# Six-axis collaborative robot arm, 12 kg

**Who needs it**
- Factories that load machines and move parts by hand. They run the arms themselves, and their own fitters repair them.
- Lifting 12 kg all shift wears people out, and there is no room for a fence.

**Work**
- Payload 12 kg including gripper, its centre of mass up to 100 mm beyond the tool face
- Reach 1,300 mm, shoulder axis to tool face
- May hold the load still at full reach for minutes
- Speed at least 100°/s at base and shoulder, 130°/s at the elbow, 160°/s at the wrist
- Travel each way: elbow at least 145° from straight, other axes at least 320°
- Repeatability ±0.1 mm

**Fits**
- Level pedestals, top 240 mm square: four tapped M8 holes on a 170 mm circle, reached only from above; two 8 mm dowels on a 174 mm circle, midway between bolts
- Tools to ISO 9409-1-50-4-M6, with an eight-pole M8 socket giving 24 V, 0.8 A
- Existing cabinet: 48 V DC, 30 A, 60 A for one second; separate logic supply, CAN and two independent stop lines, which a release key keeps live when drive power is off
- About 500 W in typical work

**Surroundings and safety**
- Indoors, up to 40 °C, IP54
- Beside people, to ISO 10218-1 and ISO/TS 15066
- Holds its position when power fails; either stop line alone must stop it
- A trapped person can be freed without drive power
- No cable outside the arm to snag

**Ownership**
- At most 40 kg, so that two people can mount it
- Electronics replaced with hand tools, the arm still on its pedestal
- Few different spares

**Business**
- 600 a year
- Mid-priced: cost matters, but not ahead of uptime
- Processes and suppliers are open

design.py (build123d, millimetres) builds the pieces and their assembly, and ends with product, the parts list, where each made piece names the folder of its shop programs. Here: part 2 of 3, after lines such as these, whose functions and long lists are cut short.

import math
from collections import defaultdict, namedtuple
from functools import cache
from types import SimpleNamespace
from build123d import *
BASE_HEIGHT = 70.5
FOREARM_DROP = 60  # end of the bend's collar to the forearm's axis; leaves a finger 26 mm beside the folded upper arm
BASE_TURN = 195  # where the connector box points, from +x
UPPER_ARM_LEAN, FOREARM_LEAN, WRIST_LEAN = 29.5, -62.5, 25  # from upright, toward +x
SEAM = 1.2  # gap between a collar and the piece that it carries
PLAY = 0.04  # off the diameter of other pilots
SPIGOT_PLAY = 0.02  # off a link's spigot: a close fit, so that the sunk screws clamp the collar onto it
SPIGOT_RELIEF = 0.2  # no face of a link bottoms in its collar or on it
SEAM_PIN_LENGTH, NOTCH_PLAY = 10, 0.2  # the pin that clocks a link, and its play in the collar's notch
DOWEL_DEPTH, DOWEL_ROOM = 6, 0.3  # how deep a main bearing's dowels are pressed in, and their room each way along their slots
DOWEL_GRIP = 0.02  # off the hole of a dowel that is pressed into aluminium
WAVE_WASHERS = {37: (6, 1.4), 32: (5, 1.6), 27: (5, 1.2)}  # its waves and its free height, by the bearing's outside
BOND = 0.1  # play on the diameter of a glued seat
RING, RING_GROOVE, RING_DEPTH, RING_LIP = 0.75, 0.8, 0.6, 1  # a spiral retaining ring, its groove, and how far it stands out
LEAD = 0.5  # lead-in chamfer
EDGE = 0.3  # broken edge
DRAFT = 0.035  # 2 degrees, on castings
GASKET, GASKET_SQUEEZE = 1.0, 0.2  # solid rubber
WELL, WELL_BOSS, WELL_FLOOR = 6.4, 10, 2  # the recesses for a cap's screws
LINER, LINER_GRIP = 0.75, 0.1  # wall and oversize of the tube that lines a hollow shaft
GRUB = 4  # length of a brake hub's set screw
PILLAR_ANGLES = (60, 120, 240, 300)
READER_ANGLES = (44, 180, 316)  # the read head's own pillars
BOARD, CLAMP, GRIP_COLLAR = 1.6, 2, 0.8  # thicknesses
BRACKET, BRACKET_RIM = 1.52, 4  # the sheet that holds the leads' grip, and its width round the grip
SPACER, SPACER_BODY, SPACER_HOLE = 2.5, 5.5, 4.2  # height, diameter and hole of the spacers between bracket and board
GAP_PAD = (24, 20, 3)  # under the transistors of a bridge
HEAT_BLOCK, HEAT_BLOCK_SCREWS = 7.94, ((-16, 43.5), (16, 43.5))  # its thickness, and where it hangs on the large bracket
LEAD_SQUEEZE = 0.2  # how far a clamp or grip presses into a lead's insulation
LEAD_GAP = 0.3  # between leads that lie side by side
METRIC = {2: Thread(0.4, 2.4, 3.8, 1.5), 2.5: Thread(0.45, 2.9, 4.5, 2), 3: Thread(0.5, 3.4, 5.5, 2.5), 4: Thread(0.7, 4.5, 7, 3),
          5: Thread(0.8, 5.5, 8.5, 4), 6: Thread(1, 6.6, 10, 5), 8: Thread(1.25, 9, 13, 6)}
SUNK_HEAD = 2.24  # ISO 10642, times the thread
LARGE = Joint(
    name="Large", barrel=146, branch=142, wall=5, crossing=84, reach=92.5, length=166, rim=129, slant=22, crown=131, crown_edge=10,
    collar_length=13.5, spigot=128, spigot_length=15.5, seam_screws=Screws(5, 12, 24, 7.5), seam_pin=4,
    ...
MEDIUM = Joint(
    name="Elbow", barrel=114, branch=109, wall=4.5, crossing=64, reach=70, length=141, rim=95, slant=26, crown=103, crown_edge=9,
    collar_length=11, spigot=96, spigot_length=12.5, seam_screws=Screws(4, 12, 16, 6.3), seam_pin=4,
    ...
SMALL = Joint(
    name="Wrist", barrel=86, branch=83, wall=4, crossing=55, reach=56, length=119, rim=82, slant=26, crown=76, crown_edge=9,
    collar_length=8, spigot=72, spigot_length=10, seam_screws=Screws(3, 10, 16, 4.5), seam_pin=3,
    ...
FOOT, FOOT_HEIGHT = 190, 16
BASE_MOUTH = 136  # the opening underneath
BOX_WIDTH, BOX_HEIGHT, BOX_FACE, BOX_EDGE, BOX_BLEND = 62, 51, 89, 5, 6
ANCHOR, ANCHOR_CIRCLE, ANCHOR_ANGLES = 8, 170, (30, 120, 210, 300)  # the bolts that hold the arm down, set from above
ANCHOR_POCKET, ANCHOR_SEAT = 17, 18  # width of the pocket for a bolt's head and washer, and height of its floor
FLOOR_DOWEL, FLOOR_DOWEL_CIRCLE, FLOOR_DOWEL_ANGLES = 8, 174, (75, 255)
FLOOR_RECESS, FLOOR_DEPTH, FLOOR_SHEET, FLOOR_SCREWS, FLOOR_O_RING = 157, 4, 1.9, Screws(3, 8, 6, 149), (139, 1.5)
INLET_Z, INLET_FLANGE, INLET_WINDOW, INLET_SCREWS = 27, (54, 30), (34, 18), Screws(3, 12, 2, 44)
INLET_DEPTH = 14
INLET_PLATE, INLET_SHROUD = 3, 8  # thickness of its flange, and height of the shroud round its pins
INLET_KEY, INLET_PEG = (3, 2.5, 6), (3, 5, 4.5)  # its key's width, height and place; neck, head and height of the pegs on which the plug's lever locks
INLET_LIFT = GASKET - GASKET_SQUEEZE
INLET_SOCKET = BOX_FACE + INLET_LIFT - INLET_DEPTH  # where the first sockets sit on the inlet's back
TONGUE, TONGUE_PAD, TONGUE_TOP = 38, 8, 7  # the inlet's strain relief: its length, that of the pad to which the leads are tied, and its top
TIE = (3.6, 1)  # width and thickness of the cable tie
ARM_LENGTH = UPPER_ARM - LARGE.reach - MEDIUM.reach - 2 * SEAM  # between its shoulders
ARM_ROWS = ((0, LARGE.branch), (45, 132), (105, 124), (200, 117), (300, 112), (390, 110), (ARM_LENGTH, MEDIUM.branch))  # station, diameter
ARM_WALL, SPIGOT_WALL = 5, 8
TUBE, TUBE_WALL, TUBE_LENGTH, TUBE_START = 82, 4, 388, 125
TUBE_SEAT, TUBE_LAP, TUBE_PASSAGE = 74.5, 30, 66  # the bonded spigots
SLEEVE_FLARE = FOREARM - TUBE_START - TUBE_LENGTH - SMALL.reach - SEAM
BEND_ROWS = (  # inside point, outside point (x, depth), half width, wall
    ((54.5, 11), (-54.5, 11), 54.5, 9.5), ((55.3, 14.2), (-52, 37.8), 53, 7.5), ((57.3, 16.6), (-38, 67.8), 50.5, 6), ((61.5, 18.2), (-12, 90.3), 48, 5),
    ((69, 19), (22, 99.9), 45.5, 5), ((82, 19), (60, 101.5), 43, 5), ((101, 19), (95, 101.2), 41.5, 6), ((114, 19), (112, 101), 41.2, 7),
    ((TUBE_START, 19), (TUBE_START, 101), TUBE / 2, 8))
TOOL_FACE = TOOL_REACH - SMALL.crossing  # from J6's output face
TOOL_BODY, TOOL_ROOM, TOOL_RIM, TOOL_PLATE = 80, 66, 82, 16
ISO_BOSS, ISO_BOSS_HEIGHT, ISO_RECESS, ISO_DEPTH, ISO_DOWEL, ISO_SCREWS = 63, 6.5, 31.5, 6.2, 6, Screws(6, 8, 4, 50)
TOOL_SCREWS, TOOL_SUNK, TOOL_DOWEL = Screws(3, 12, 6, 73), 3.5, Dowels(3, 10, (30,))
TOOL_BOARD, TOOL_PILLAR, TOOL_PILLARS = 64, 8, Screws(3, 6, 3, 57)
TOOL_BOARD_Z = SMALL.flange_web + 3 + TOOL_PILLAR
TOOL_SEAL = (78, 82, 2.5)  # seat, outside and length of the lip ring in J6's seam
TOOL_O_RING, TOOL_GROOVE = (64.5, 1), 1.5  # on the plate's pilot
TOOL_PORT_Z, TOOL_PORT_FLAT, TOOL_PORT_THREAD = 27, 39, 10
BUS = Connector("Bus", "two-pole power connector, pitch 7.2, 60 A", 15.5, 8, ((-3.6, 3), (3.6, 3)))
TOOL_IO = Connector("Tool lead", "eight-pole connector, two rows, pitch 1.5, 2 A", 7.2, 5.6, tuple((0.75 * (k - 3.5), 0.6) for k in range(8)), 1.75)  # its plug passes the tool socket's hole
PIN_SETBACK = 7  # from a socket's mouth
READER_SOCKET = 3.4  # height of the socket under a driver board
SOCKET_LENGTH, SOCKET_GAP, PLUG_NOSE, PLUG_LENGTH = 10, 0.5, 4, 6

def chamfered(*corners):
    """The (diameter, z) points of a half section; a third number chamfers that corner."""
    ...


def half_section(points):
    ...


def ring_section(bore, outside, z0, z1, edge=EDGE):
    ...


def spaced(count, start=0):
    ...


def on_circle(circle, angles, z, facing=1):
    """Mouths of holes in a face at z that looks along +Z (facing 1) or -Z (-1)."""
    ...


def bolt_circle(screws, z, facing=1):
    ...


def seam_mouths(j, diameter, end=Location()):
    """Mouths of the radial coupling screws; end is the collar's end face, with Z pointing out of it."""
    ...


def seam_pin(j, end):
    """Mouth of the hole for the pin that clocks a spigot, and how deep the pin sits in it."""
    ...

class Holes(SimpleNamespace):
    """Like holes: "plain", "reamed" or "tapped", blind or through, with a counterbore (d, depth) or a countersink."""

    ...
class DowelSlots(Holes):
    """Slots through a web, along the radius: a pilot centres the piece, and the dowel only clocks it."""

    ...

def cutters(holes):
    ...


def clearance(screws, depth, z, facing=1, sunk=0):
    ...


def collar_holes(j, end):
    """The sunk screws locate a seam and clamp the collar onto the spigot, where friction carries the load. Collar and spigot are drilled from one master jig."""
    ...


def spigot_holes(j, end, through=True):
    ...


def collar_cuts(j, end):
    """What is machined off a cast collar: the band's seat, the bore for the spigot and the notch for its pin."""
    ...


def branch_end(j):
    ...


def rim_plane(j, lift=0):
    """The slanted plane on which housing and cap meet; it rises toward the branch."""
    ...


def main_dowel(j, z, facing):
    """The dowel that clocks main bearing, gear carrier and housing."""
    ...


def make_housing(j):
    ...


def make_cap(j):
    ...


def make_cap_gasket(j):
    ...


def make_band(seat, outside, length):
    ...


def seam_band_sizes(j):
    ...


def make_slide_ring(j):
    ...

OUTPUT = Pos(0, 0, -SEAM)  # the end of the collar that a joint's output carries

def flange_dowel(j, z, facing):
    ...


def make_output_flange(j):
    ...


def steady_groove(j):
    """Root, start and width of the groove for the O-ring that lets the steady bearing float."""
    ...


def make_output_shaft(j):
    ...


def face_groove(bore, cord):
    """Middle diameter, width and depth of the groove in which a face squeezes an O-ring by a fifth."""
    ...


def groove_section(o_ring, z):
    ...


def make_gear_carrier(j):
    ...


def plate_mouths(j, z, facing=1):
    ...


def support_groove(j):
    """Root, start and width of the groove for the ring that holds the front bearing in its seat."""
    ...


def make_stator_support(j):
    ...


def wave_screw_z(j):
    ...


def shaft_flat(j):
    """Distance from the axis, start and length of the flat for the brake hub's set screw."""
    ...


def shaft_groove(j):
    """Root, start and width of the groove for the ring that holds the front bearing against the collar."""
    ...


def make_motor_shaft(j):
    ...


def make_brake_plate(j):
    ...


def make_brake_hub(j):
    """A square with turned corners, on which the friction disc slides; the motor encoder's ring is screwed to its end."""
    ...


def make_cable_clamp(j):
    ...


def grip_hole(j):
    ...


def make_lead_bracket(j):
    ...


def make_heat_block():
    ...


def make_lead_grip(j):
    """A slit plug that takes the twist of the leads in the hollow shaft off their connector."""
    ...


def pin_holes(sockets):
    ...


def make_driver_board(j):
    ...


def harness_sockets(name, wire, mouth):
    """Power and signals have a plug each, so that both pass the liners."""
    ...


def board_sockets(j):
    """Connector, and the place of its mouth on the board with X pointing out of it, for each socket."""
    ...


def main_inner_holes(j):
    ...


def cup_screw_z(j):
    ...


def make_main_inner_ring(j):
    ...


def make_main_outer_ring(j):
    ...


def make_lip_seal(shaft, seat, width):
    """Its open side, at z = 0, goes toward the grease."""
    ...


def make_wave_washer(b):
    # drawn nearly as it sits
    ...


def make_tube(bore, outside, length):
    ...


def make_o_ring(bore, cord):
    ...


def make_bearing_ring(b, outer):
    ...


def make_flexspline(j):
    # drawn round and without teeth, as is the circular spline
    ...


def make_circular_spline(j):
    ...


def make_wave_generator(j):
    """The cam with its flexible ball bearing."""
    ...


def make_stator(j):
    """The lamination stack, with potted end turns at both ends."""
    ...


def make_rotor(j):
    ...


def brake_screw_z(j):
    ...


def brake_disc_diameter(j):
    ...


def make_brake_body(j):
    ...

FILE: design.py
@cache
def make_brake_disc(j):
    with BuildPart() as disc:
        with BuildSketch() as opening:
            Circle(j.hub / 2 + 0.2)
            Rectangle(j.hub_flats + 0.1, j.hub_flats + 0.1, rotation=45, mode=Mode.INTERSECT)
        with BuildSketch(Plane.XY.offset(j.brake_z + 2)) as lining:
            Circle(brake_disc_diameter(j) / 2)
            add(opening.sketch, mode=Mode.SUBTRACT)
        extrude(lining.sketch, amount=3)
    return disc.part


def ring_screw_z(j):
    return j.reader_z - 6.3


@cache
def make_motor_encoder_ring(j):
    hub, track, z = j.hub + 0.8, j.ring_seat + 26, j.reader_z
    with BuildPart() as ring:
        revolve(half_section(chamfered((j.ring_seat, j.ring_z, EDGE), (hub, j.ring_z, EDGE), (hub, z - 5.5), (track, z - 5.5), (track, z - 0.6), (track - 12, z - 0.6), (track - 12, z - 4.2),
                                       (j.ring_seat, z - 4.2))), Axis.Z)
        add(cutters([clearance(j.ring_screws, z - 4.2 - j.ring_z, z - 4.2, sunk=z - 4.2 - ring_screw_z(j))]), mode=Mode.SUBTRACT)
    return ring.part


def puller_holes(j):
    return Holes("tapped", 2, 2.9, on_circle(j.tube + 4, (0, 180), j.reader_z - 0.6))


@cache
def make_output_encoder_ring(j):
    with BuildPart() as ring:
        revolve(ring_section(j.tube - 1, j.ring_seat + 12, j.reader_z - 3.5, j.reader_z - 0.6, 0.2), Axis.Z)
        add(puller_holes(j).cutters(), mode=Mode.SUBTRACT)
    return ring.part


@cache
def make_read_head(j):
    """A three-armed board with the sensors of both encoders, and the floating header that plugs into the driver board."""
    with BuildPart() as head:
        with BuildSketch(Plane.XY.offset(j.reader_z)):
            Circle(j.ring_seat / 2 + 14)
            with Locations(*on_circle(j.pillar_circle / 2 + 3, READER_ANGLES, 0)):
                SlotOverall(j.pillar_circle / 2 + 3.4, 6.4)
            Circle(grip_hole(j) / 2, mode=Mode.SUBTRACT)
            with Locations(*on_circle(j.pillar_circle, READER_ANGLES, 0)):
                Circle(1.6, mode=Mode.SUBTRACT)
        extrude(amount=BOARD)
        with Locations(reader_header(j) * Pos(0, 0, j.reader_z)):
            Box(3, 8, j.board_z - j.reader_z - READER_SOCKET - 0.1, align=(Align.CENTER, Align.CENTER, Align.MIN))
    return head.part


def reader_header(j):
    return Pos(-grip_hole(j) / 2 - BRACKET_RIM - 3, 0, 0)


def pillar_thread(length):
    """Depth of a pillar's tapped hole."""
    return 8 if length > 10 else 6


@cache
def make_pillar(length, stud):
    with BuildPart() as pillar:
        with BuildSketch():
            RegularPolygon(2.5, 6, major_radius=False)
        extrude(amount=length)
        Cylinder(1.5, stud, align=(Align.CENTER, Align.CENTER, Align.MAX))
        with Locations((0, 0, length)):
            Cylinder(1.5, pillar_thread(length), align=(Align.CENTER, Align.CENTER, Align.MAX), mode=Mode.SUBTRACT)
    return pillar.part


@cache
def make_spacer():
    shank, bore = SPACER_HOLE + 0.08, 3.2
    with BuildPart() as spacer:
        revolve(half_section(chamfered((bore, 0.2 - BRACKET), (shank, 0.2 - BRACKET, 0.2), (shank, 0), (SPACER_BODY, 0), (SPACER_BODY, SPACER), (bore, SPACER, 0.2))), Axis.Z)
    return spacer.part


@cache
def make_gap_pad():
    with BuildPart() as pad:
        Box(*GAP_PAD, align=(Align.CENTER, Align.CENTER, Align.MIN))
    return pad.part


def plug_face(c):
    """The keyed section of a plug's nose, across X."""
    w, low, high = c.width / 2 - 0.8, 0.8, c.height - 0.8
    return Face(Wire.make_polygon([(0, y, z) for y, z in ((-w, low), (w, low), (w, high - 1.2), (w - 1.2, high), (-w, high))]))


@cache
def make_socket(c):
    with BuildPart() as socket:
        Box(SOCKET_LENGTH, c.width, c.height, align=(Align.MAX, Align.CENTER, Align.MIN))
        extrude(plug_face(c), amount=PLUG_NOSE, dir=(-1, 0, 0), mode=Mode.SUBTRACT)
    return socket.part


@cache
def make_plug(c):
    with BuildPart() as plug:
        with Locations((0, 0, c.height / 2)):
            Box(PLUG_LENGTH, c.width, c.height - 0.4, align=(Align.MIN, Align.CENTER, Align.CENTER))
        chamfer(plug.edges().filter_by(Axis.X), 0.6)
        extrude(plug_face(c), amount=PLUG_NOSE, dir=(-1, 0, 0))
    return plug.part


@cache
def make_screw(standard, d, length):
    head, key, tip = METRIC[d].head, METRIC[d].key, [(0, -length), (0.78 * d, -length), (d, 0.11 * d - length)]
    top, key, points = {
        "ISO4762": (d, key, [(d, 0), (head, 0), (head, 0.9 * d), (head - 0.17 * d, d)]),
        "ISO10642": (0, (d + 1) / 2, [(d, (1 - SUNK_HEAD) * d / 2), (SUNK_HEAD * d, 0)]),
        "ISO7380": (0.55 * d, key - 0.5, [(d, 0), (1.9 * d, 0), (1.9 * d, 0.08 * d), (1.6 * d, 0.3 * d), (0.8 * d, 0.55 * d)]),
        "ISO4026": (0, d / 2, [(d, 0)])}[standard]
    with BuildPart() as screw:
        revolve(half_section([*tip, *points, (0, top)]), Axis.Z)
        with BuildSketch(Plane.XY.offset(top)):
            RegularPolygon(key / 2, 6, major_radius=False)
        extrude(amount=-0.45 * d, mode=Mode.SUBTRACT)
    return screw.part


@cache
def make_dowel(d, length):
    with BuildPart() as dowel:
        revolve(half_section(chamfered((0, 0), (d, 0, EDGE), (d, length, EDGE), (0, length))), Axis.Z)
    return dowel.part


# ================================================================ base
BASE_END = Pos(0, 0, BASE_HEIGHT)
INLET = Plane((BOX_FACE, 0, INLET_Z), x_dir=(0, 1, 0), z_dir=(1, 0, 0)).location


@cache
def base_skin(stock=0):
    """The foot, its cone and the connector box, drafted from the floor, with stock on the faces that are machined."""
    shoulder, foot_top = (LARGE.branch / 2, BASE_HEIGHT - LARGE.collar_length), (FOOT / 2 - DRAFT * FOOT_HEIGHT, FOOT_HEIGHT)
    with BuildPart() as skin:
        with BuildSketch(Plane.XZ):
            with BuildLine():
                Polyline(shoulder, (LARGE.branch / 2 - 0.4, BASE_HEIGHT + stock), (0, BASE_HEIGHT + stock), (0, -stock), (FOOT / 2 + DRAFT * stock, -stock), foot_top)
                Spline(foot_top, shoulder, tangents=((-0.25, 1), (-0.7, 1)))
            make_face()
        revolve(axis=Axis.Z)
        with BuildSketch(Plane.YZ) as box:
            with Locations((0, -stock)):
                Trapezoid(BOX_WIDTH + 2 * DRAFT * stock, BOX_HEIGHT + stock, 90 - math.degrees(DRAFT), align=(Align.CENTER, Align.MIN))
            fillet(box.vertices().group_by(Axis.Y)[-1], BOX_EDGE)
        extrude(amount=FOOT)
        fillet([edge for edge in skin.edges(Select.NEW) if edge.center().Z > 0], BOX_BLEND)
        split(bisect_by=Plane(Pos(BOX_FACE + 1.8 * stock, 0, 0) * Rot(0, 90 - math.degrees(DRAFT) * bool(stock), 0)), keep=Keep.BOTTOM)
    return skin.part


def base_room(past=1):
    return [(0, -past), (BASE_MOUTH, -past), (BASE_MOUTH, 0), (BASE_MOUTH - 2, FOOT_HEIGHT + 10), (LARGE.passage, BASE_HEIGHT - LARGE.spigot_length - 3), (LARGE.passage - 1.5, BASE_HEIGHT + past), (0, BASE_HEIGHT + past)]


def inlet_mouths(z=0):
    return [INLET * Pos(x, 0, z) for x in (-INLET_SCREWS.circle / 2, INLET_SCREWS.circle / 2)]


def base_holes():
    return [Holes("plain", METRIC[ANCHOR].clear, ANCHOR_SEAT, on_circle(ANCHOR_CIRCLE, ANCHOR_ANGLES, 0, -1)),
            Holes("reamed", FLOOR_DOWEL, 10, on_circle(FLOOR_DOWEL_CIRCLE, FLOOR_DOWEL_ANGLES, 0, -1), through=False),
            Holes("tapped", FLOOR_SCREWS.d, 7.5, bolt_circle(FLOOR_SCREWS, FLOOR_DEPTH, -1), through=False),
            Holes("tapped", INLET_SCREWS.d, 9, inlet_mouths(), through=False), *collar_holes(LARGE, BASE_END)]


@cache
def make_base():
    with BuildPart() as base:
        add(base_skin())
        revolve(half_section(base_room()), Axis.Z, mode=Mode.SUBTRACT)
        add(collar_cuts(LARGE, BASE_END), mode=Mode.SUBTRACT)
        Cylinder(FLOOR_RECESS / 2, 2 * FLOOR_DEPTH, mode=Mode.SUBTRACT)
        revolve(groove_section(FLOOR_O_RING, FLOOR_DEPTH), Axis.Z, mode=Mode.SUBTRACT)
        with BuildSketch(Plane(INLET)):
            SlotOverall(*INLET_WINDOW)
        extrude(amount=-32, mode=Mode.SUBTRACT)
        with BuildSketch(Plane.XY.offset(ANCHOR_SEAT)):
            with Locations(*on_circle(ANCHOR_CIRCLE - ANCHOR_POCKET, ANCHOR_ANGLES, 0)):
                with Locations((ANCHOR_POCKET, 0)):
                    SlotOverall(2 * ANCHOR_POCKET, ANCHOR_POCKET)
        extrude(amount=BASE_HEIGHT, mode=Mode.SUBTRACT)
        add(cutters(base_holes()), mode=Mode.SUBTRACT)
    return base.part


def floor_plate_sketch():
    with BuildSketch() as sketch:
        Circle(FLOOR_RECESS / 2 - 0.4)
        with PolarLocations(FLOOR_SCREWS.circle / 2, FLOOR_SCREWS.count, 180 / FLOOR_SCREWS.count):
            Circle(METRIC[FLOOR_SCREWS.d].clear / 2, mode=Mode.SUBTRACT)
    return sketch.sketch


@cache
def make_floor_plate():
    with BuildPart() as plate:
        extrude(floor_plate_sketch(), amount=FLOOR_SHEET)
    return plate.part


def inlet_flange():
    with BuildSketch() as sketch:
        SlotOverall(*INLET_FLANGE)
        with GridLocations(INLET_SCREWS.circle, 1, 2, 1):
            Circle(METRIC[INLET_SCREWS.d].clear / 2, mode=Mode.SUBTRACT)
    return sketch.sketch


@cache
def make_inlet_gasket():
    with BuildPart() as gasket:
        with BuildSketch():
            add(inlet_flange())
            SlotOverall(*INLET_WINDOW, mode=Mode.SUBTRACT)
        extrude(amount=GASKET)
    return gasket.part


def tie_loop():
    """Width and height of the tongue's pad with the three leads under it."""
    return 3 * LARGE.wire + 2 * LEAD_GAP, TONGUE_TOP + (LARGE.wire - LEAD_SQUEEZE) / 2


@cache
def make_cable_tie():
    (wide, high), (width, strap) = tie_loop(), TIE
    with BuildPart() as tie:
        with BuildSketch():
            RectangleRounded(wide + 2 * strap, high + 2 * strap, strap)
            with Locations((wide / 2 + 2, 0)):
                Rectangle(4, 4)
            Rectangle(wide, high, mode=Mode.SUBTRACT)
        extrude(amount=width / 2, both=True)
    return tie.part


@cache
def make_inlet():
    """The sealed panel socket for the cabinet's cable: two power pins, and seven for logic, two enables, data, screen and earth. A key lets the plug in one way only,
    before any pin touches, and the plug's lever locks on two pegs. The first leads are tied to its tongue."""
    (long, short), pad = INLET_WINDOW, (LARGE.wire - LEAD_SQUEEZE) / 2
    (key_width, key_height, key_x), (peg_neck, peg_head, peg_z) = INLET_KEY, INLET_PEG
    with BuildPart() as inlet:
        extrude(inlet_flange(), amount=INLET_PLATE)
        with BuildSketch():
            SlotOverall(long - 0.6, short - 0.6)
        extrude(amount=-INLET_DEPTH)
        with Locations((0, TONGUE_TOP, -INLET_DEPTH - TONGUE)):
            Box(tie_loop()[0], 2, TONGUE, align=(Align.CENTER, Align.MAX, Align.MIN))
            Box(tie_loop()[0], TONGUE_TOP - pad, TONGUE_PAD, align=(Align.CENTER, Align.MAX, Align.MIN))
        with BuildSketch(Plane.XY.offset(INLET_PLATE)):
            SlotOverall(long + 2, short + 4)
            SlotOverall(long - 2, short, mode=Mode.SUBTRACT)
            with Locations((key_x, short / 2)):
                Rectangle(key_width, key_height, align=(Align.CENTER, Align.MAX))
        extrude(amount=INLET_SHROUD)
        with BuildSketch(Plane.XY.offset(INLET_PLATE)):
            with GridLocations(20, 1, 2, 1):
                Circle(1.8)
            for count, y in ((3, 3), (4, -3)):
                with Locations((0, y)), GridLocations(3.5, 1, count, 1):
                    Circle(0.7)
        extrude(amount=INLET_SHROUD - 2)
        for side in (-1, 1):
            wall = Plane((0, side * (short / 2 + 2), INLET_PLATE + peg_z), z_dir=(0, side, 0))
            for diameter, offset in ((peg_neck, 0), (peg_head, 2)):
                with BuildSketch(wall.offset(offset)):
                    Circle(diameter / 2)
                extrude(amount=2)
    return inlet.part


# ================================================================ upper arm and forearm
ARM_ENDS = ((LARGE, Pos(0, 0, -SEAM)), (MEDIUM, Pos(0, 0, ARM_LENGTH + SEAM) * Rot(180, 0, 0)))


def spigot_corners(j, bore):
    """A link's end, from its shoulder round to its bore; z is measured from the end of the collar that it enters."""
    return [(j.collar - 0.6, SEAM), (j.collar - 0.6, SPIGOT_RELIEF), (j.spigot - SPIGOT_PLAY, SPIGOT_RELIEF), (j.spigot - SPIGOT_PLAY, 0.1 - j.spigot_length + 1), (j.spigot - SPIGOT_PLAY - 1, 0.6 - j.spigot_length), (bore, 0.6 - j.spigot_length)]


def arm_body(wall=0):
    """The upper arm's cone; with wall, its core between the two spigots."""
    rows = [(d - 2 * wall, z) for z, d in ARM_ROWS]
    if wall:
        rows = [*rows[1:-1], (rows[-1][0] + 1.2, ARM_LENGTH - 25)]
    with BuildPart() as body:
        for diameter, z in rows:
            with BuildSketch(Plane.XY.offset(z)):
                Circle(diameter / 2)
        loft()
        if wall:
            root, tip = (j.spigot - 2 * SPIGOT_WALL for j in (LARGE, MEDIUM))
            revolve(half_section([(0, -50), (root, -50), (root, -2), rows[0], (0, rows[0][1])]), Axis.Z)
            revolve(half_section([(0, rows[-1][1]), rows[-1], (tip, ARM_LENGTH + 2), (tip, ARM_LENGTH + 50), (0, ARM_LENGTH + 50)]), Axis.Z)
    return body.part


def arm_holes():
    return [like for j, end in ARM_ENDS for like in spigot_holes(j, end)]


@cache
def make_upper_arm():
    with BuildPart() as arm:
        add(arm_body())
        for j, end in ARM_ENDS:
            revolve(half_section([(0, SEAM), *spigot_corners(j, 0)]).moved(end), Axis.Z)
        add(arm_body(ARM_WALL), mode=Mode.SUBTRACT)
        add(cutters(arm_holes()), mode=Mode.SUBTRACT)
    return arm.part


BEND_END = Plane((TUBE_START, 0, -FOREARM_DROP), x_dir=(0, 0, 1), z_dir=(1, 0, 0))


@cache
def bend_body(hollow=False):
    """The forearm's bend, lofted from the elbow's collar round to the tube; hollow gives its core."""
    sections = []
    for (x0, z0), (x1, z1), half, wall in BEND_ROWS:
        inside, outside, less = Vector(x0, 0, -z0), Vector(x1, 0, -z1), wall * hollow
        across = (inside - outside).normalized()
        plane = Plane((inside + outside) / 2, x_dir=across, z_dir=across.cross(Vector(0, 1, 0)))
        sections.append(Wire(Edge.make_ellipse((inside - outside).length / 2 - less, half - less, plane)))
    return Solid.make_loft(sections)


def bend_holes():
    return collar_holes(MEDIUM, Location())


@cache
def make_forearm_bend():
    with BuildPart() as bend:
        add(bend_body())
        with BuildSketch():
            Circle(MEDIUM.branch / 2 - 0.3)
        extrude(amount=-MEDIUM.collar_length)
        revolve(half_section(chamfered((0, 0), (TUBE_SEAT - 2 * BOND, 0), (TUBE_SEAT - 2 * BOND, TUBE_LAP, LEAD), (0, TUBE_LAP))).moved(BEND_END.location), Axis(BEND_END.origin, BEND_END.z_dir))
        add(bend_body(hollow=True), mode=Mode.SUBTRACT)
        with BuildSketch(BEND_END):
            Circle(TUBE_PASSAGE / 2 - 0.1)
        extrude(amount=TUBE_LAP, mode=Mode.SUBTRACT)
        add(collar_cuts(MEDIUM, Location()), mode=Mode.SUBTRACT)
        add(cutters(bend_holes()), mode=Mode.SUBTRACT)
    return bend.part


@cache
def make_forearm_tube():
    bore, lap, end = TUBE - 2 * TUBE_WALL, TUBE_LAP + 1, TUBE_LENGTH
    with BuildPart() as tube:
        revolve(half_section(chamfered((TUBE, 0), (TUBE, end), (TUBE_SEAT, end, LEAD), (TUBE_SEAT, end - lap), (bore, end - lap), (bore, lap), (TUBE_SEAT, lap), (TUBE_SEAT, 0, LEAD))), Axis.Z)
    return tube.part


def sleeve_outline():
    """The forearm's wrist end; z is measured from the end of J4's collar."""
    bore, tube_z, seat = SMALL.spigot - 2 * SPIGOT_WALL + 2, SEAM + SLEEVE_FLARE, TUBE_SEAT - 2 * BOND
    return chamfered((SMALL.branch, SEAM), *spigot_corners(SMALL, bore), (bore, SEAM), (TUBE_PASSAGE + 2, tube_z), (TUBE_PASSAGE + 2, tube_z + TUBE_LAP),
                     (seat, tube_z + TUBE_LAP, LEAD), (seat, tube_z), (TUBE, tube_z), (SMALL.branch, SEAM + 2))


def sleeve_holes():
    return spigot_holes(SMALL, Location())


@cache
def make_forearm_sleeve():
    with BuildPart() as sleeve:
        revolve(half_section(sleeve_outline()), Axis.Z)
        add(cutters(sleeve_holes()), mode=Mode.SUBTRACT)
    return sleeve.part


# ================================================================ tool flange; Z runs from J6's output face to the tool
TOOL_JOINT = TOOL_FACE - TOOL_PLATE
TOOL_FLOOR = TOOL_BOARD_Z - TOOL_PILLAR
TOOL_GROOVE_Z = TOOL_JOINT - 2.8
TOOL_PORT = Plane((0, TOOL_PORT_FLAT, TOOL_PORT_Z), x_dir=(1, 0, 0), z_dir=(0, 1, 0)).location
TOOL_SOCKETS = {**harness_sockets("bus", SMALL.wire, Pos(-15, 0, BOARD)), "port": (TOOL_IO, Rot(0, 0, 90) * Pos(-12, 0, BOARD))}


def tool_screw_mouths(z):
    return on_circle(TOOL_SCREWS.circle, spaced(TOOL_SCREWS.count), z)


def tool_dowel(z):
    return on_circle(TOOL_SCREWS.circle, TOOL_DOWEL.angles, z)


def tool_body_outline():
    j = SMALL
    seat, pilot, (ring, _, length) = j.main.bore - 7, j.pilot - PLAY, TOOL_SEAL
    return chamfered((j.cable_bore, -3, LEAD), (pilot, -3, LEAD), (pilot, 0), (seat, 0), (seat, SEAM), (ring, SEAM, EDGE), (ring, SEAM + length), (TOOL_BODY, SEAM + length, EDGE),
                     (TOOL_BODY, TOOL_JOINT, EDGE), (TOOL_ROOM, TOOL_JOINT, LEAD), (TOOL_ROOM, TOOL_FLOOR), (j.flange_recess, TOOL_FLOOR), (j.flange_recess, j.flange_web), (j.cable_bore, j.flange_web, 1))


def tool_body_holes():
    j = SMALL
    return [clearance(j.flange_screws, j.flange_web, 0, -1), DowelSlots(j.dowel, j.flange_web, flange_dowel(j, 0, -1)),
            Holes("tapped", 3, TOOL_FLOOR - SEAM, bolt_circle(TOOL_PILLARS, SEAM, -1)), Holes("tapped", 3, 7.5, tool_screw_mouths(TOOL_JOINT), through=False),
            Holes("reamed", TOOL_DOWEL.d - DOWEL_GRIP, TOOL_DOWEL.length / 2 + 0.5, tool_dowel(TOOL_JOINT), through=False),
            Holes("tapped", TOOL_PORT_THREAD, TOOL_PORT_FLAT - TOOL_ROOM / 2, [TOOL_PORT], pitch=1)]


@cache
def make_tool_body():
    with BuildPart() as body:
        revolve(half_section(tool_body_outline()), Axis.Z)
        with BuildSketch(Plane(TOOL_PORT)):
            Circle(8)
        extrude(amount=2, mode=Mode.SUBTRACT)
        add(cutters(tool_body_holes()), mode=Mode.SUBTRACT)
    return body.part


def tool_plate_outline():
    z, rim, pilot, boss = TOOL_JOINT, TOOL_FACE - ISO_BOSS_HEIGHT, TOOL_ROOM - PLAY, ISO_BOSS - 0.02
    return chamfered((0, z - 4.5), (pilot, z - 4.5, LEAD), (pilot, z), (TOOL_RIM, z, LEAD), (TOOL_RIM, rim, 1), (boss, rim), (boss, TOOL_FACE, 1),
                     (ISO_RECESS, TOOL_FACE, LEAD), (ISO_RECESS, TOOL_FACE - ISO_DEPTH), (0, TOOL_FACE - ISO_DEPTH))


def tool_plate_holes():
    rim = TOOL_FACE - ISO_BOSS_HEIGHT
    return [Holes("tapped", ISO_SCREWS.d, ISO_SCREWS.length, bolt_circle(ISO_SCREWS, TOOL_FACE), through=False),
            Holes("reamed", ISO_DOWEL, ISO_DEPTH, on_circle(ISO_SCREWS.circle, [0], TOOL_FACE), through=False),
            Holes("plain", METRIC[3].clear, rim - TOOL_JOINT, tool_screw_mouths(rim), counterbore=(6, TOOL_SUNK)),
            Holes("reamed", TOOL_DOWEL.d, rim - TOOL_JOINT, tool_dowel(rim))]


@cache
def make_tool_plate():
    with BuildPart() as plate:
        revolve(half_section(tool_plate_outline()), Axis.Z)
        with Locations((0, 0, TOOL_GROOVE_Z)):
            add(make_tube(TOOL_O_RING[0], TOOL_RIM, TOOL_GROOVE), mode=Mode.SUBTRACT)
        add(cutters(tool_plate_holes()), mode=Mode.SUBTRACT)
    return plate.part


@cache
def make_tool_board():
    with BuildPart() as board:
        with BuildSketch():
            Circle(TOOL_BOARD / 2)
            Circle(grip_hole(SMALL) / 2, mode=Mode.SUBTRACT)
            add(pin_holes(TOOL_SOCKETS), mode=Mode.SUBTRACT)
            with Locations(*bolt_circle(TOOL_PILLARS, 0)):
                Circle(1.6, mode=Mode.SUBTRACT)
        extrude(amount=BOARD)
    return board.part


@cache
def make_tool_socket():
    """M8 socket with eight poles, IEC 61076-2-104."""
    with BuildPart() as socket:
        with BuildSketch():
            RegularPolygon(6, 6, major_radius=False)
        extrude(amount=2.5)
        revolve(half_section([(0, -8), (TOOL_PORT_THREAD, -8), (TOOL_PORT_THREAD, 7), (8, 7), (8, 2), (5.4, 2), (5.4, 6), (0, 6)]), Axis.Z)
        with BuildSketch(Plane.XY.offset(6)):
            with PolarLocations(1.8, 7), Locations((0, 0)):
                Circle(0.35)
            Circle(0.35)
        extrude(amount=-3, mode=Mode.SUBTRACT)
    return socket.part


# ================================================================ where everything stands
def lean(angle):
    return Vector(math.sin(math.radians(angle)), 0, math.cos(math.radians(angle)))


def frame(origin, z, x):
    return Plane(origin, x_dir=x, z_dir=z).location


def way(place, *local):
    """A direction given in a place's own axes, in the robot's."""
    return (place * Pos(*local)).position - place.position


def on_collar(collar, x):
    """The frame of a joint whose output flange sits in this collar."""
    return frame((collar * Pos(0, 0, SEAM)).position, way(collar, 0, 0, 1), x)


def by_branch(j, link_end, z):
    """The frame of a joint whose branch's collar is at link_end."""
    x = way(link_end, 0, 0, 1)
    return frame(link_end.position - x * j.reach - z * j.crossing, z, x)


FRONT = Vector(0, -1, 0)
BASE_AT = Rot(0, 0, BASE_TURN)
INLET_BACK = BASE_AT * Pos(INLET_SOCKET, 0, INLET_Z) * Rot(0, 0, 180)

INLET_SOCKETS = harness_sockets("bus", LARGE.wire, Pos(SOCKET_LENGTH, 0, -BUS.height / 2))
J1_AT = on_collar(BASE_AT * BASE_END, FRONT)
J2_AT = on_collar(J1_AT * branch_end(LARGE), lean(UPPER_ARM_LEAN))
ARM_AT = J2_AT * branch_end(LARGE) * Pos(0, 0, SEAM)
J3_AT = by_branch(MEDIUM, ARM_AT * ARM_ENDS[1][1], FRONT)
BEND_AT = frame((J3_AT * OUTPUT).position, FRONT, lean(FOREARM_LEAN))
TUBE_AT = BEND_AT * BEND_END.location
SLEEVE_AT = TUBE_AT * Pos(0, 0, TUBE_LENGTH + SLEEVE_FLARE + SEAM) * Rot(0, 180, 0)
J4_AT = by_branch(SMALL, SLEEVE_AT, -FRONT)
J5_AT = by_branch(SMALL, J4_AT * OUTPUT, -lean(WRIST_LEAN))
J6_AT = by_branch(SMALL, J5_AT * OUTPUT, -lean(WRIST_LEAN - 90))
TOOL_AT = J6_AT * Rot(0, 180, 0)

# Each axis: its size and frame, the frame of its output, the bodies of its housing and output, and its travel
Drive = namedtuple("Drive", "name size at output housing_body output_body travel")
TURN, ELBOW_TRAVEL, ELBOW_BEND = 360, 165, FOREARM_LEAN - UPPER_ARM_LEAN
DRIVES = (
    Drive("J1", LARGE, J1_AT, BASE_AT * BASE_END * Pos(0, 0, SEAM), "shoulder", "base", (-TURN, TURN)),
    Drive("J2", LARGE, J2_AT, J1_AT * branch_end(LARGE) * Pos(0, 0, SEAM), "upper arm", "shoulder", (-TURN, TURN)),
    Drive("J3", MEDIUM, J3_AT, BEND_AT * Pos(0, 0, SEAM), "upper arm", "forearm", (-ELBOW_TRAVEL + ELBOW_BEND, ELBOW_TRAVEL + ELBOW_BEND)),
    Drive("J4", SMALL, J4_AT, J5_AT * branch_end(SMALL) * Pos(0, 0, SEAM), "forearm", "wrist 1", (-TURN, TURN)),
    Drive("J5", SMALL, J5_AT, J6_AT * branch_end(SMALL) * Pos(0, 0, SEAM), "wrist 1", "wrist 2", (-TURN, TURN)),
    Drive("J6", SMALL, J6_AT, J6_AT * Rot(0, 0, 180), "wrist 2", "tool", (-TURN, TURN)))
LINKS = ("base", "shoulder", "upper arm", "forearm", "wrist 1", "wrist 2", "tool")
TORQUE_CAPS = {"J1": 150, "J4": 40, "J5": 40, "J6": 40}  # N m, set in the controller to spare the elbow's and the wrist's seams

BLUE, WHITE = "#1c62a3 paint", "white plastic"
UP, DOWN = (0, 0, 1), (0, 0, -1)


def made(material, finish):
    return {"material": material, "finish": finish}


def bought(name, finish, material, grams, **more):
    return {"bought": name, "finish": finish, "material": material, "grams": grams, **more}


class Build:
    """Collects the copies, and with them the pieces, bodies, joins and steps of assembly."""

    def __init__(self):
        self.pieces, self.shapes, self.places = {}, {}, defaultdict(list)
        self.bodies, self.joins, self.order, self.cables = {link: [] for link in LINKS}, [], [], []

    def copy(self, name, shape, facts, body, place):
        self.pieces[name] = facts if "bought" in facts else {"folder": name.lower().replace(" ", "_"), **facts}
        self.shapes[name] = shape
        self.places[name].append(place)
        self.bodies.setdefault(body, []).append(f"{name}-{len(self.places[name])}")
        return self.bodies[body][-1]

    def screws(self, d, length, body, places, standard="ISO4762"):
        name = {"ISO4762": "Screw", "ISO10642": "Sunk screw", "ISO7380": "Button screw", "ISO4026": "Set screw"}[standard]
        return [self.copy(f"{name} M{d}x{length}", make_screw(standard, d, length), {"bought": f"{standard} M{d}x{length}"}, body, p) for p in places]

    def dowel(self, d, length, body, place):
        return self.copy(f"Dowel {d}x{length}", make_dowel(d, length), {"bought": f"ISO2338 {d}x{length}"}, body, place)

    def o_ring(self, bore, cord, body, place):
        return self.copy(f"O-ring {bore:g}x{cord:g}", make_o_ring(bore, cord), {"bought": f"ORING {bore:g}x{cord:g}"}, body, place)

    def retaining_ring(self, seat, d, bore, outside, body, place):
        facts = bought(f"spiral retaining ring for a {seat} of {d}, {RING} thick", "steel", "spring steel", round(0.03 * d, 1), flexible=True)
        return self.copy(f"Retaining ring for {seat} {d}", make_tube(bore, outside, RING), facts, body, place)

    def lead_grip(self, j, holder, body, place):
        grip = self.copy(f"Lead grip {grip_hole(j)}", make_lead_grip(j), made("rubber NBR", "black rubber"), body, place)
        self.joins.append([grip, holder, "press"])
        return grip

    def pillars(self, length, stud, body, places):
        threads = [{"male": True, "d": 3, "pitch": 0.5, "from": (0, 0, 0), "to": (0, 0, -stud)}, {"male": False, "d": 3, "pitch": 0.5, "from": (0, 0, length), "to": (0, 0, length - pillar_thread(length))}]
        facts = bought(f"hexagon pillar M3 x {length}, stud {stud}", "nickel", "brass", round(0.16 * length + 0.05 * stud, 1), threads=threads)
        return [self.copy(f"Pillar {length}x{stud}", make_pillar(length, stud), facts, body, p) for p in places]

    def bearing(self, b, inner_body, outer_body, place):
        grams = (b.outside ** 2 - b.bore ** 2) * b.width * 0.0043
        name = f"sealed thin-section ball bearing {b.code}-2RS C3, {b.bore} x {b.outside} x {b.width}"
        return [self.copy(f"Bearing {b.code} {ring} ring", make_bearing_ring(b, ring == "outer"), bought(name, "steel", "bearing steel 100Cr6", round(grams * share, 1)), body, place)
                for ring, body, share in (("inner", inner_body, 0.4), ("outer", outer_body, 0.6))]

    def connector(self, c, board, body, place):
        """A socket soldered to a board, with its keyed plug; gives the socket and the step that plugs it."""
        socket = self.copy(f"{c.name} socket", make_socket(c), bought(f"{c.sold_as}, board socket", "yellow plastic", "PA6", 1.5), body, place)
        plug = self.copy(f"{c.name} plug", make_plug(c), bought(f"{c.sold_as}, cable plug", "yellow plastic", "PA6", 1.5), body, place)
        self.joins += [[socket, board, "solder"], [plug, socket, "press"]]
        return socket, {"put": [plug], "path": [way(place, PLUG_NOSE + 0.3, 0, 0), way(place, 0, 0, 40)]}

    def copies(self, name):
        return [place * self.shapes[name] for place in self.places[name]]


def put(copies, place=None, direction=UP, travel=40):
    copies = [copies] if isinstance(copies, str) else copies
    return {"put": copies} if place is None else {"put": copies, "from": way(place, *direction), "travel": travel}


def group(name, *steps):
    return {"group": name, "steps": list(steps)}


def in_place(copy, how):
    return {"put": [copy], "in_place": how}


def fit_seam_pin(b, j, end, body, owner):
    mouth, depth = seam_pin(j, end)
    pin = b.dowel(j.seam_pin, SEAM_PIN_LENGTH, body, mouth * Pos(0, 0, -depth))
    b.joins.append([pin, owner, "press"])
    return put(pin, mouth, UP, 15)


def fit_main_bearing(b, drive):
    """The crossed roller bearing with its seal; a dowel in the inner ring clocks the output flange, one in the outer ring gear carrier and housing."""
    j, at, out, fixed, turning = drive.size, drive.at, drive.output, drive.housing_body, drive.output_body
    bearing = f"crossed roller bearing {j.pilot} x {j.main.outside} x {j.main.width} with mounting holes"
    outer = b.copy(f"{j.name} main bearing outer ring", make_main_outer_ring(j), bought(bearing, "steel", "bearing steel 100Cr6", j.grams["outer"]), fixed, at)
    inner = b.copy(f"{j.name} main bearing inner ring", make_main_inner_ring(j), bought(bearing, "steel", "bearing steel 100Cr6", j.grams["inner"], threads=main_inner_holes(j).threads()), turning, out)
    lip = (j.main.bore - 6, j.main.bore + 4, 3.5)
    seal = b.copy(f"{j.name} output seal", make_lip_seal(*lip), bought("lip seal {} x {} x {} NBR".format(*lip), "black rubber", "rubber NBR", j.gear // 4), fixed, at * Pos(0, 0, 4) * Rot(180, 0, 0))
    inner_dowel = b.dowel(j.dowel, 10, turning, out * flange_dowel(j, DOWEL_DEPTH, -1)[0])
    outer_dowel = b.dowel(j.dowel, 14, fixed, at * main_dowel(j, j.main.width - DOWEL_DEPTH, 1)[0])
    b.joins += [[seal, outer, "press"], [inner_dowel, inner, "press"], [outer_dowel, outer, "press"]]
    b.order.append(group(f"{drive.name} main bearing", put([outer, inner]), put(outer_dowel, at, UP, 15), put(seal, at, DOWN, 10), put(inner_dowel, at, DOWN, 15)))


def gear_name(j):
    return f"strain wave reducer, cup type, size {j.gear}, {j.ratio}:1"


def fit_motor(b, drive):
    """The motor between its support and the brake plate, with the wave generator on its shaft; without its brake it turns freely."""
    j, at, fixed, rotor_body = drive.size, drive.at, drive.housing_body, f"{drive.name} rotor"
    motor = f"frameless brushless motor {j.stator} x {j.stack}, 48 V, {j.watts} W, {j.motor_torque} N m, {j.kt} N m/A, {j.ohms} ohm, with thermistor"

    shaft = b.copy(f"{j.name} motor shaft", make_motor_shaft(j), made("alloy steel 42CrMo4", "steel"), rotor_body, at)
    rear = b.bearing(j.rear, rotor_body, fixed, at * Pos(0, 0, j.plate_z))
    steady = b.bearing(j.tube_bearing, drive.output_body, rotor_body, at * Pos(0, 0, j.tube_bearing_z))
    rotor = b.copy(f"{j.name} rotor", make_rotor(j), bought(motor, "nickel", "steel", j.grams["rotor"]), rotor_body, at)
    b.order.append(group(f"{drive.name} rotor", put(shaft), put(steady, at, DOWN, 20), put(rotor, at, UP, 75), put(rear, at, UP, 45)))

    support = b.copy(f"{j.name} stator support", make_stator_support(j), made("aluminium 6061-T6", "aluminium"), fixed, at)
    # The front bearing is held between a shoulder and a ring, outside and inside, and takes the wave generator's thrust both ways.
    front = b.bearing(j.front, rotor_body, fixed, at * Pos(0, 0, j.front_z))
    bore_ring = b.retaining_ring("bore", j.front.outside, j.front.outside - 2 * RING_LIP, support_groove(j)[0], fixed, at * Pos(0, 0, j.web_z))
    shaft_ring = b.retaining_ring("shaft", j.front.bore, shaft_groove(j)[0], j.front.bore + 2 * RING_LIP, rotor_body, at * Pos(0, 0, j.front_z - RING))
    lip = (j.front.bore, j.seal, 4)
    seal = b.copy(f"{j.name} motor seal", make_lip_seal(*lip), bought("lip seal {} x {} x {} FKM".format(*lip), "brown rubber", "rubber FKM", j.gear // 8), fixed, at * Pos(0, 0, j.seal_z))
    stator = b.copy(f"{j.name} stator", make_stator(j), bought(motor, "copper", "electrical steel M270-35A", j.grams["stator"]), fixed, at)
    plate = b.copy(f"{j.name} brake plate", make_brake_plate(j), made("aluminium 6061-T6", "aluminium"), fixed, at)
    # The rear bearing's outer ring slides in its seat, and the wave washer preloads both motor bearings through it.
    waves, free = WAVE_WASHERS[j.rear.outside]
    washer_name = f"split wave washer for a bearing of {j.rear.outside} outside, {waves} waves, free height {free}, 30 N"
    washer = b.copy(f"Wave washer {j.rear.outside}", make_wave_washer(j.rear), bought(washer_name, "steel", "spring steel", round(j.rear.outside * 0.0076, 2), flexible=True),
                    fixed, at * Pos(0, 0, j.plate_z + j.rear.width))
    plate_screws = b.screws(j.plate_screw, j.plate_screw_length, fixed, [at * p for p in plate_mouths(j, j.brake_z)])
    wave = b.copy(f"{j.name} wave generator", make_wave_generator(j), bought(gear_name(j), "steel", "bearing steel 100Cr6", j.grams["wave"]), rotor_body, at)
    wave_screws = b.screws(*j.wave_screws[:2], rotor_body, [at * p for p in bolt_circle(j.wave_screws, wave_screw_z(j), -1)])
    b.joins += [[front[0], shaft, "press"], [rear[0], shaft, "press"], [steady[1], shaft, "press"], [front[1], support, "press"], [seal, support, "press"],
                [stator, support, "glue"], [rotor, shaft, "glue"]]
    b.order.append(group(
        f"{drive.name} motor", put(support), put(front, at, UP, 60), in_place(bore_ring, "wound"), put(f"@{drive.name} rotor", at, UP, 70), in_place(shaft_ring, "wound"), put(seal, at, DOWN, 15),
        put(stator, at, UP, 80), put(washer, at, UP, 50), put(plate, at, UP, 50), put(plate_screws, at, UP, 45), put(wave, at, DOWN, 20), put(wave_screws, at, DOWN, 25)))
    return SimpleNamespace(shaft=shaft, steady=steady[0], stator=stator, rotor=rotor, wave=wave)


def fit_gear(b, drive, joint):
    """The splines are meshed while the cup is still round, and the wave generator is turned in last; the main bearing then closes the gear."""
    j, at, out, fixed, turning = drive.size, drive.at, drive.output, drive.housing_body, drive.output_body
    carrier = b.copy(f"{j.name} gear carrier", make_gear_carrier(j), made("aluminium 6061-T6", "aluminium"), fixed, at)
    spline = b.copy(f"{j.name} circular spline", make_circular_spline(j), bought(gear_name(j), "steel", "ductile iron", j.grams["spline"]), fixed, at)
    joint.cup = b.copy(f"{j.name} flexspline", make_flexspline(j), bought(gear_name(j), "steel", "alloy steel 42CrMo4", j.grams["cup"]), turning, out)
    joint.output_shaft = b.copy(f"{j.name} output shaft", make_output_shaft(j), made("steel C45", "blackened steel"), turning, out)
    root, z, width = steady_groove(j)
    cushion = b.o_ring(root, 1, turning, out * Pos(0, 0, z + width / 2))
    spline_screws = b.screws(*j.spline_screws[:2], fixed, [at * p for p in bolt_circle(j.spline_screws, j.spline_screw_z, -1)])
    o_ring = b.o_ring(*j.o_ring, fixed, at * Pos(0, 0, j.main.width + face_groove(*j.o_ring)[2] / 2))
    cup_screws = b.screws(*j.cup_screws[:2], turning, [out * p for p in bolt_circle(j.cup_screws, cup_screw_z(j), -1)])
    b.joins.append([joint.steady, cushion, "press"])
    b.order.append(group(f"{drive.name} output shaft", put(joint.output_shaft), in_place(cushion, "opened")))
    return [put(carrier), put(spline, at, UP, 30), put(joint.cup, at, UP, 50), put(f"@{drive.name} output shaft", at, UP, 60), put(f"@{drive.name} motor", at, UP, 110),
            put(spline_screws, at, DOWN, 55), put(o_ring, at, DOWN, 20), put(f"@{drive.name} main bearing", at, DOWN, 30), put(cup_screws, at, DOWN, 40)]


def fit_brake(b, drive, joint):
    """The brake and both encoders' rings; each comes off again without harm."""
    j, at, fixed, rotor_body = drive.size, drive.at, drive.housing_body, f"{drive.name} rotor"
    hub = b.copy(f"{j.name} brake hub", make_brake_hub(j), made("steel C45", "blackened steel"), rotor_body, at)
    grub_at = at * Pos(shaft_flat(j)[0] + GRUB, 0, j.hub_z + j.hub_length / 2) * Rot(0, 90, 0)
    set_screw = b.screws(3, GRUB, rotor_body, [grub_at], "ISO4026")
    brake_name = f"spring-applied brake {j.brake} x {j.brake_height}, 48 V, {j.brake_watts} W, {j.brake_torque} N m"
    brake = b.copy(f"{j.name} brake", make_brake_body(j), bought(brake_name, "blackened steel", "steel", j.grams["brake"]), fixed, at)
    disc = b.copy(f"{j.name} brake disc", make_brake_disc(j), bought(brake_name, "dark grey plastic", "phenolic laminate", j.grams["disc"]), rotor_body, at)
    brake_screws = b.screws(*j.brake_screws[:2], fixed, [at * p for p in bolt_circle(j.brake_screws, brake_screw_z(j))])
    motor_ring = b.copy(f"{j.name} motor encoder ring", make_motor_encoder_ring(j),
                        bought(f"two-track magnet ring on a hub, for an absolute encoder, 17 bits, bore {j.ring_seat}", "dark grey plastic", "steel", 2 * j.gear - 2), rotor_body, at)
    ring_screws = b.screws(*j.ring_screws[:2], rotor_body, [at * p for p in bolt_circle(j.ring_screws, ring_screw_z(j))])
    output_ring = b.copy(f"{j.name} output encoder ring", make_output_encoder_ring(j),
                         bought(f"magnet ring for an absolute encoder, 19 bits, bore {j.tube - 1}", "dark grey plastic", "steel", j.gear // 2, threads=puller_holes(j).threads()), drive.output_body, drive.output)
    b.joins += [[hub, joint.shaft, "glue"], [output_ring, joint.output_shaft, "glue"]]
    return [put(hub, at), put(set_screw, grub_at, UP, 10), put([brake, disc], at), put(brake_screws, at), put(motor_ring, at, UP, 20), put(ring_screws, at, UP, 25), put(output_ring, at, UP, 15)]


def fit_joint(b, drive):
    """Motor, gear and brake as one cartridge in its housing, with output flange, liner and read head."""
    j, at, out, fixed = drive.size, drive.at, drive.output, drive.housing_body
    fit_main_bearing(b, drive)
    joint = fit_motor(b, drive)
    b.order.append(group(f"{drive.name} drive", *fit_gear(b, drive, joint), *fit_brake(b, drive, joint)))
    joint.housing = b.copy(f"{j.name} housing", make_housing(j), made("aluminium A356", BLUE), fixed, at)
    main_screws = b.screws(*j.main_screws[:2], fixed, [at * p for p in bolt_circle(j.main_screws, j.main_screws.d + 0.5, -1)])
    steps, bores = [put(joint.housing), put(f"@{drive.name} drive", at, DOWN, j.length), put(main_screws, at, DOWN)], [joint.output_shaft]
    if drive.output_body != "tool":
        flange = b.copy(f"{j.name} output flange", make_output_flange(j), made("aluminium 7075-T6", "aluminium"), drive.output_body, out)
        screws = b.screws(*j.flange_screws[:2], drive.output_body, [out * p for p in bolt_circle(j.flange_screws, -j.flange_web, -1)])
        ring = b.copy(f"{j.name} slide ring", make_slide_ring(j), made("PTFE", WHITE), drive.output_body, out * OUTPUT)
        steps += [put(flange, at, DOWN, 20), put(screws, at, DOWN, 30), put(ring, at, DOWN, 20), fit_seam_pin(b, j, out * OUTPUT, drive.output_body, flange)]
        bores.append(flange)

    end = j.reader_z - 0.5
    length = end + j.flange_web + 1
    joint.liner = b.copy(f"{j.name} cable liner", make_tube(j.cable_bore - 2 * LINER, j.cable_bore + LINER_GRIP, length),
                         bought(f"PTFE tube {j.cable_bore} x {LINER}, {length:g} long", WHITE, "PTFE", round(j.cable_bore * length / 200)), drive.output_body, out * Pos(0, 0, end - length))
    b.joins += [[joint.liner, piece, "press"] for piece in bores]
    steps.append(put(joint.liner, at, DOWN, length + 15))

    # The read head has pillars of its own, so that nothing that pushes on cap, board or leads moves it.
    head_pillars = b.pillars(round(j.reader_z - j.brake_z), 5, fixed, [at * p for p in on_circle(j.pillar_circle, READER_ANGLES, j.brake_z)])
    reader = f"two-channel read head for two absolute magnet rings, with two opposed sensors and a non-volatile turn counter for the inner one, 2 x 3.3 V, 2 x SPI, board {j.ring_seat + 28}"
    joint.head = b.copy(f"{j.name} encoder read head", make_read_head(j), bought(reader, "green plastic", "FR4", j.gear // 2), fixed, at)
    head_screws = b.screws(3, 8, fixed, [at * p for p in on_circle(j.pillar_circle, READER_ANGLES, j.reader_z + BOARD)], "ISO7380")
    board_pillars = b.pillars(round(j.bracket_z - j.brake_z), 5, fixed, [at * p for p in on_circle(j.pillar_circle, PILLAR_ANGLES, j.brake_z)])
    b.order.append(group(f"{drive.name} joint", *steps, put(head_pillars, at, UP, 60), put(board_pillars, at, UP, 60), put(joint.head, at), put(head_screws, at)))
    return joint


def couple(b, j, end, body, owner):
    """The radial screws of one collar, and the band that is stretched over them."""
    s, mouths = j.seam_screws, seam_mouths(j, j.collar, end)
    steps = [put(screw, mouth, UP, 25) for screw, mouth in zip(b.screws(s.d, s.length, body, mouths, "ISO10642"), mouths)]
    band = b.copy(f"{j.name} seam band", make_band(*seam_band_sizes(j)), made("rubber NBR", "black rubber"), body, end)
    b.joins.append([band, owner, "press"])
    return [*steps, in_place(band, "opened")]


def fit_bracket(b, drive):
    """The leads' bracket with its spacers; on the larger joints with the gap pad for the bridge, and on the largest with the heat block."""
    j, at, fixed = drive.size, drive.at, drive.housing_body
    top = at * Pos(0, 0, j.bracket_z + BRACKET)
    bracket = b.copy(f"{j.name} lead bracket", make_lead_bracket(j), made("aluminium 5052-H32", "aluminium"), fixed, at * Pos(0, 0, j.bracket_z))
    facts = bought(f"knurled press-in spacer for M3, {SPACER_BODY} x {SPACER}, for a hole of {SPACER_HOLE}", "nickel", "steel", 0.4)
    spacers = [b.copy("Spacer", make_spacer(), facts, fixed, top * p) for p in on_circle(j.pillar_circle, PILLAR_ANGLES, 0)]
    b.joins += [[spacer, bracket, "press"] for spacer in spacers]
    steps = [put(bracket), put(spacers, at, UP, 10)]
    if j is not SMALL:
        bridge = board_sockets(j)["motor"][1] * Pos(-PIN_SETBACK, 0, 0)
        facts = bought("soft insulating thermal gap pad {} x {} x {}, 6 W/mK, adhesive on one side".format(*GAP_PAD), "grey rubber", "silicone", 4.5)
        pad = b.copy("Gap pad", make_gap_pad(), facts, fixed, top * Pos(0, bridge.position.Y, 0))
        b.joins.append([pad, bracket, "glue"])
        steps.append(put(pad, at, UP, 10))
    if j is LARGE:
        block = b.copy("Large heat block", make_heat_block(), made("aluminium 6061-T6", "aluminium"), fixed, at * Pos(0, 0, j.bracket_z - HEAT_BLOCK))
        screws = b.screws(3, 8, fixed, [top * Pos(x, y, 0) for x, y in HEAT_BLOCK_SCREWS], "ISO7380")
        steps += [put(block, at, DOWN, 10), put(screws, at, UP, 15)]
    b.order.append(group(f"{drive.name} bracket", *steps))
    return bracket


def wire_joint(b, drive):
    """Once the leads are fed through: their clamp, bracket and grip, then the driver board and its plugs."""
    j, at, fixed = drive.size, drive.at, drive.housing_body
    clamp = b.copy(f"{j.name} cable clamp", make_cable_clamp(j), made("acetal (POM)", "black plastic"), fixed, at * Pos(0, 0, j.brake_z))
    clamp_screw = b.screws(3, 6, fixed, [at * Pos(j.pillar_circle / 2, 0, j.brake_z + CLAMP)])
    grip = b.lead_grip(j, fit_bracket(b, drive), fixed, at * Pos(0, 0, j.bracket_z + BRACKET - BOARD))
    board_at = at * Pos(0, 0, j.board_z)
    board = b.copy(f"{j.name} driver board", make_driver_board(j), made("FR4", "green plastic"), fixed, board_at)
    sockets, plugging = zip(*[b.connector(c, board, fixed, board_at * place) for c, place in board_sockets(j).values()])
    cap_pillars = b.pillars(j.pillar, 10, fixed, [at * p for p in on_circle(j.pillar_circle, PILLAR_ANGLES, j.board_z + BOARD)])
    b.order += [group(f"{drive.name} board", put(board), put(list(sockets), at, UP, 10)),
                put(clamp, at, UP, 60), put(clamp_screw, at, UP, 60), put(f"@{drive.name} bracket", at), put(grip, at), put(f"@{drive.name} board", at), put(cap_pillars, at), *plugging]


def close_joint(b, drive, joint):
    j, at, body = drive.size, drive.at, drive.housing_body
    gasket_at = at * rim_plane(j).location * Pos(0.6, 0, 0)
    gasket = b.copy(f"{j.name} cap gasket", make_cap_gasket(j), made("foam", "white rubber"), body, gasket_at)
    cap = b.copy(f"{j.name} cap", make_cap(j), made("PC-ABS", WHITE), body, at)
    floors = [at * p for p in on_circle(j.pillar_circle, PILLAR_ANGLES, j.pillar_top + WELL_FLOOR)]
    washers = [b.copy("Sealing washer", make_tube(2.8, 6, GASKET), bought("captive sealing washer 2.8 x 6 x 1 EPDM", "black rubber", "rubber EPDM", 0.03), body, p * Pos(0, 0, -GASKET_SQUEEZE / 2))
               for p in floors]
    screws = b.screws(3, 8, body, [p * Pos(0, 0, GASKET - GASKET_SQUEEZE) for p in floors], "ISO7380")
    b.joins.append([gasket, joint.housing, "glue"])
    b.order += [put(gasket, at, UP, 70), put(cap, at, UP, 70)]
    for n, (screw, washer) in enumerate(zip(screws, washers), 1):
        name = f"{drive.name} cap screw {n}"
        b.order += [group(name, put(screw), put(washer, at, DOWN, 12)), put(f"@{name}", at, UP, 20)]


def fit_base(b):
    """J1 goes on first; its leads are then plugged and tied from below, and the floor plate closes the base."""
    base = b.copy("Base", make_base(), made("aluminium A356", BLUE), "base", BASE_AT)
    at = BASE_AT * INLET
    gasket = b.copy("Base connector gasket", make_inlet_gasket(), bought("flat gasket for the panel socket, EPDM 1 thick", "black rubber", "rubber EPDM", 1), "base", at)
    inlet = b.copy("Base connector", make_inlet(), bought("sealed, keyed panel socket for a lever-locking plug, with strain relief, 2 poles 48 V 60 A and 7 signal poles 3 A, earth pin on its shell, IP65", "black paint", "zinc", 80),
                   "base", at * Pos(0, 0, INLET_LIFT))
    sockets, plugging = zip(*[b.connector(c, inlet, "base", INLET_BACK * place) for c, place in INLET_SOCKETS.values()])
    for step in plugging:
        step["path"] = [way(INLET_BACK, 2 * PLUG_NOSE, 0, 0), way(INLET_BACK, 0, 0, -50)]
    tie = b.copy("Cable tie", make_cable_tie(), bought(f"cable tie {TIE[0]} wide", "black plastic", "PA6", 0.3, flexible=True), "base",
                 at * Pos(0, TONGUE_TOP - tie_loop()[1] / 2, INLET_LIFT - INLET_DEPTH - TONGUE + TONGUE_PAD / 2))
    screws = b.screws(*INLET_SCREWS[:2], "base", [BASE_AT * p for p in inlet_mouths(INLET_LIFT + INLET_PLATE)])
    o_ring = b.o_ring(*FLOOR_O_RING, "base", BASE_AT * Pos(0, 0, FLOOR_DEPTH + face_groove(*FLOOR_O_RING)[2] / 2))
    plate = b.copy("Floor plate", make_floor_plate(), made("aluminium 5052-H32", "aluminium"), "base", BASE_AT * Pos(0, 0, FLOOR_DEPTH - FLOOR_SHEET))
    plate_screws = b.screws(*FLOOR_SCREWS[:2], "base", [BASE_AT * p for p in bolt_circle(FLOOR_SCREWS, FLOOR_DEPTH - FLOOR_SHEET, -1)], "ISO7380")
    b.joins.append([tie, inlet, "tie"])
    b.order += [group("inlet", put(inlet), put(list(sockets), INLET_BACK, DOWN, 25)),
                group("base", put(base), put(gasket, at, UP, 10), put("@inlet", at, UP, 70), put(screws, at, UP, 20), put("@J1 joint", J1_AT), *couple(b, LARGE, BASE_AT * BASE_END, "base", base),
                      *plugging, in_place(tie, "tied"), put(o_ring, BASE_AT, DOWN, 10), put(plate, BASE_AT, DOWN, 10), put(plate_screws, BASE_AT, DOWN, 15)), put("@base")]


def fit_forearm(b):
    bend = b.copy("Forearm bend", make_forearm_bend(), made("aluminium A356", BLUE), "forearm", BEND_AT)
    tube = b.copy("Forearm tube", make_forearm_tube(), made("aluminium 6061-T6", BLUE), "forearm", TUBE_AT)
    sleeve = b.copy("Forearm sleeve", make_forearm_sleeve(), made("aluminium 6061-T6", BLUE), "forearm", SLEEVE_AT)
    b.joins += [[tube, bend, "glue"], [sleeve, tube, "glue"]]  # structural epoxy, cured in a jig
    b.order.append(group("forearm", put(bend), put(tube, TUBE_AT), put(sleeve, TUBE_AT), fit_seam_pin(b, SMALL, SLEEVE_AT, "forearm", sleeve)))
    return bend


def fit_tool(b, liner):
    at, j = TOOL_AT, SMALL
    body = b.copy("Tool flange body", make_tool_body(), made("aluminium 6061-T6", "polished aluminium"), "tool", at)
    screws = b.screws(*j.flange_screws[:2], "tool", [at * p for p in bolt_circle(j.flange_screws, j.flange_web)])
    thread = {"male": True, "d": TOOL_PORT_THREAD, "pitch": 1, "from": (0, 0, 0), "to": (0, 0, -8)}
    port = b.copy("Tool socket", make_tool_socket(), bought("M8 panel socket, 8 poles, 30 V 1.5 A, with leads", "nickel", "brass", 8, threads=[thread]), "tool", at * TOOL_PORT)
    pillars = b.pillars(TOOL_PILLAR, 6, "tool", [at * p for p in bolt_circle(TOOL_PILLARS, TOOL_FLOOR)])
    board_at = at * Pos(0, 0, TOOL_BOARD_Z)
    board = b.copy("Tool board", make_tool_board(), made("FR4", "green plastic"), "tool", board_at)
    sockets, plugging = zip(*[b.connector(c, board, "tool", board_at * place) for c, place in TOOL_SOCKETS.values()])
    board_screws = b.screws(*TOOL_PILLARS[:2], "tool", [at * p for p in bolt_circle(TOOL_PILLARS, TOOL_BOARD_Z + BOARD)])
    plate = b.copy("Tool plate", make_tool_plate(), made("aluminium 7075-T6", "dark grey anodised aluminium"), "tool", at)
    plate_screws = b.screws(*TOOL_SCREWS[:2], "tool", [at * p for p in tool_screw_mouths(TOOL_FACE - ISO_BOSS_HEIGHT - TOOL_SUNK)])
    dowel = b.dowel(*TOOL_DOWEL[:2], "tool", at * tool_dowel(TOOL_JOINT - TOOL_DOWEL.length / 2)[0])
    seal = b.copy("Tool seal", make_band(*TOOL_SEAL), made("rubber NBR", "black rubber"), "tool", at * Pos(0, 0, SEAM) * Rot(180, 0, 0))
    o_ring = b.o_ring(*TOOL_O_RING, "tool", at * Pos(0, 0, TOOL_GROOVE_Z + TOOL_GROOVE / 2))
    grip = b.lead_grip(j, board, "tool", board_at * Pos(0, 0, BOARD) * Rot(180, 0, 0))
    b.joins += [[liner, body, "press"], [seal, body, "press"], [dowel, body, "press"]]
    # The socket's lead goes in plug first through the tapped hole, and the socket is screwed in behind it.
    lead_plug, rise = plugging[-1], TOOL_PORT_Z - TOOL_BOARD_Z - BOARD - TOOL_IO.height / 2
    lead_plug["path"] = [way(at, 0, PLUG_NOSE + 0.3, 0), way(at, 0, 0, rise), way(at, 0, TOOL_BODY, 0)]
    b.order += [group("tool board", put(board), put(list(sockets), at, UP, 10), put(grip, at, DOWN, 10)), group("tool body", put(body), put(seal, at, DOWN, 10), put(dowel, at, UP, 15)),
                group("tool plate", put(plate), in_place(o_ring, "opened")),
                put("@tool body", at, UP, 20), put(screws, at, UP, 60), put(pillars, at, UP, 60), put("@tool board", at),
                put(board_screws, at), *plugging, put(port, at * TOOL_PORT, UP, 20), put("@tool plate", at, UP, 15), put(plate_screws, at, UP, 25)]
    return plate


# ---------------------------------------------------------------- leads
# A route is a list of (body, frame, point, direction).
def placed(route):
    return [[body, (place * Pos(*point)).position, way(place, *direction)] for body, place, point, direction in route]


def beside(route, y):
    """The same route, moved along each frame's Y."""
    return [(body, place * Pos(0, y, 0), point, direction) for body, place, point, direction in route]


def backwards(route):
    return [(body, place, point, -Vector(direction)) for body, place, point, direction in reversed(route)]


def tail(connector, mouth, across=0):
    """Where a lead leaves the back of its plug."""
    return (mouth * Pos(PLUG_LENGTH, across, connector.height / 2)).position


def harness_tails(sockets, name):
    power, mouth = sockets[name]
    return [*(tail(power, mouth, across) for across, _ in power.pins), tail(*sockets[f"{name} signal"])]
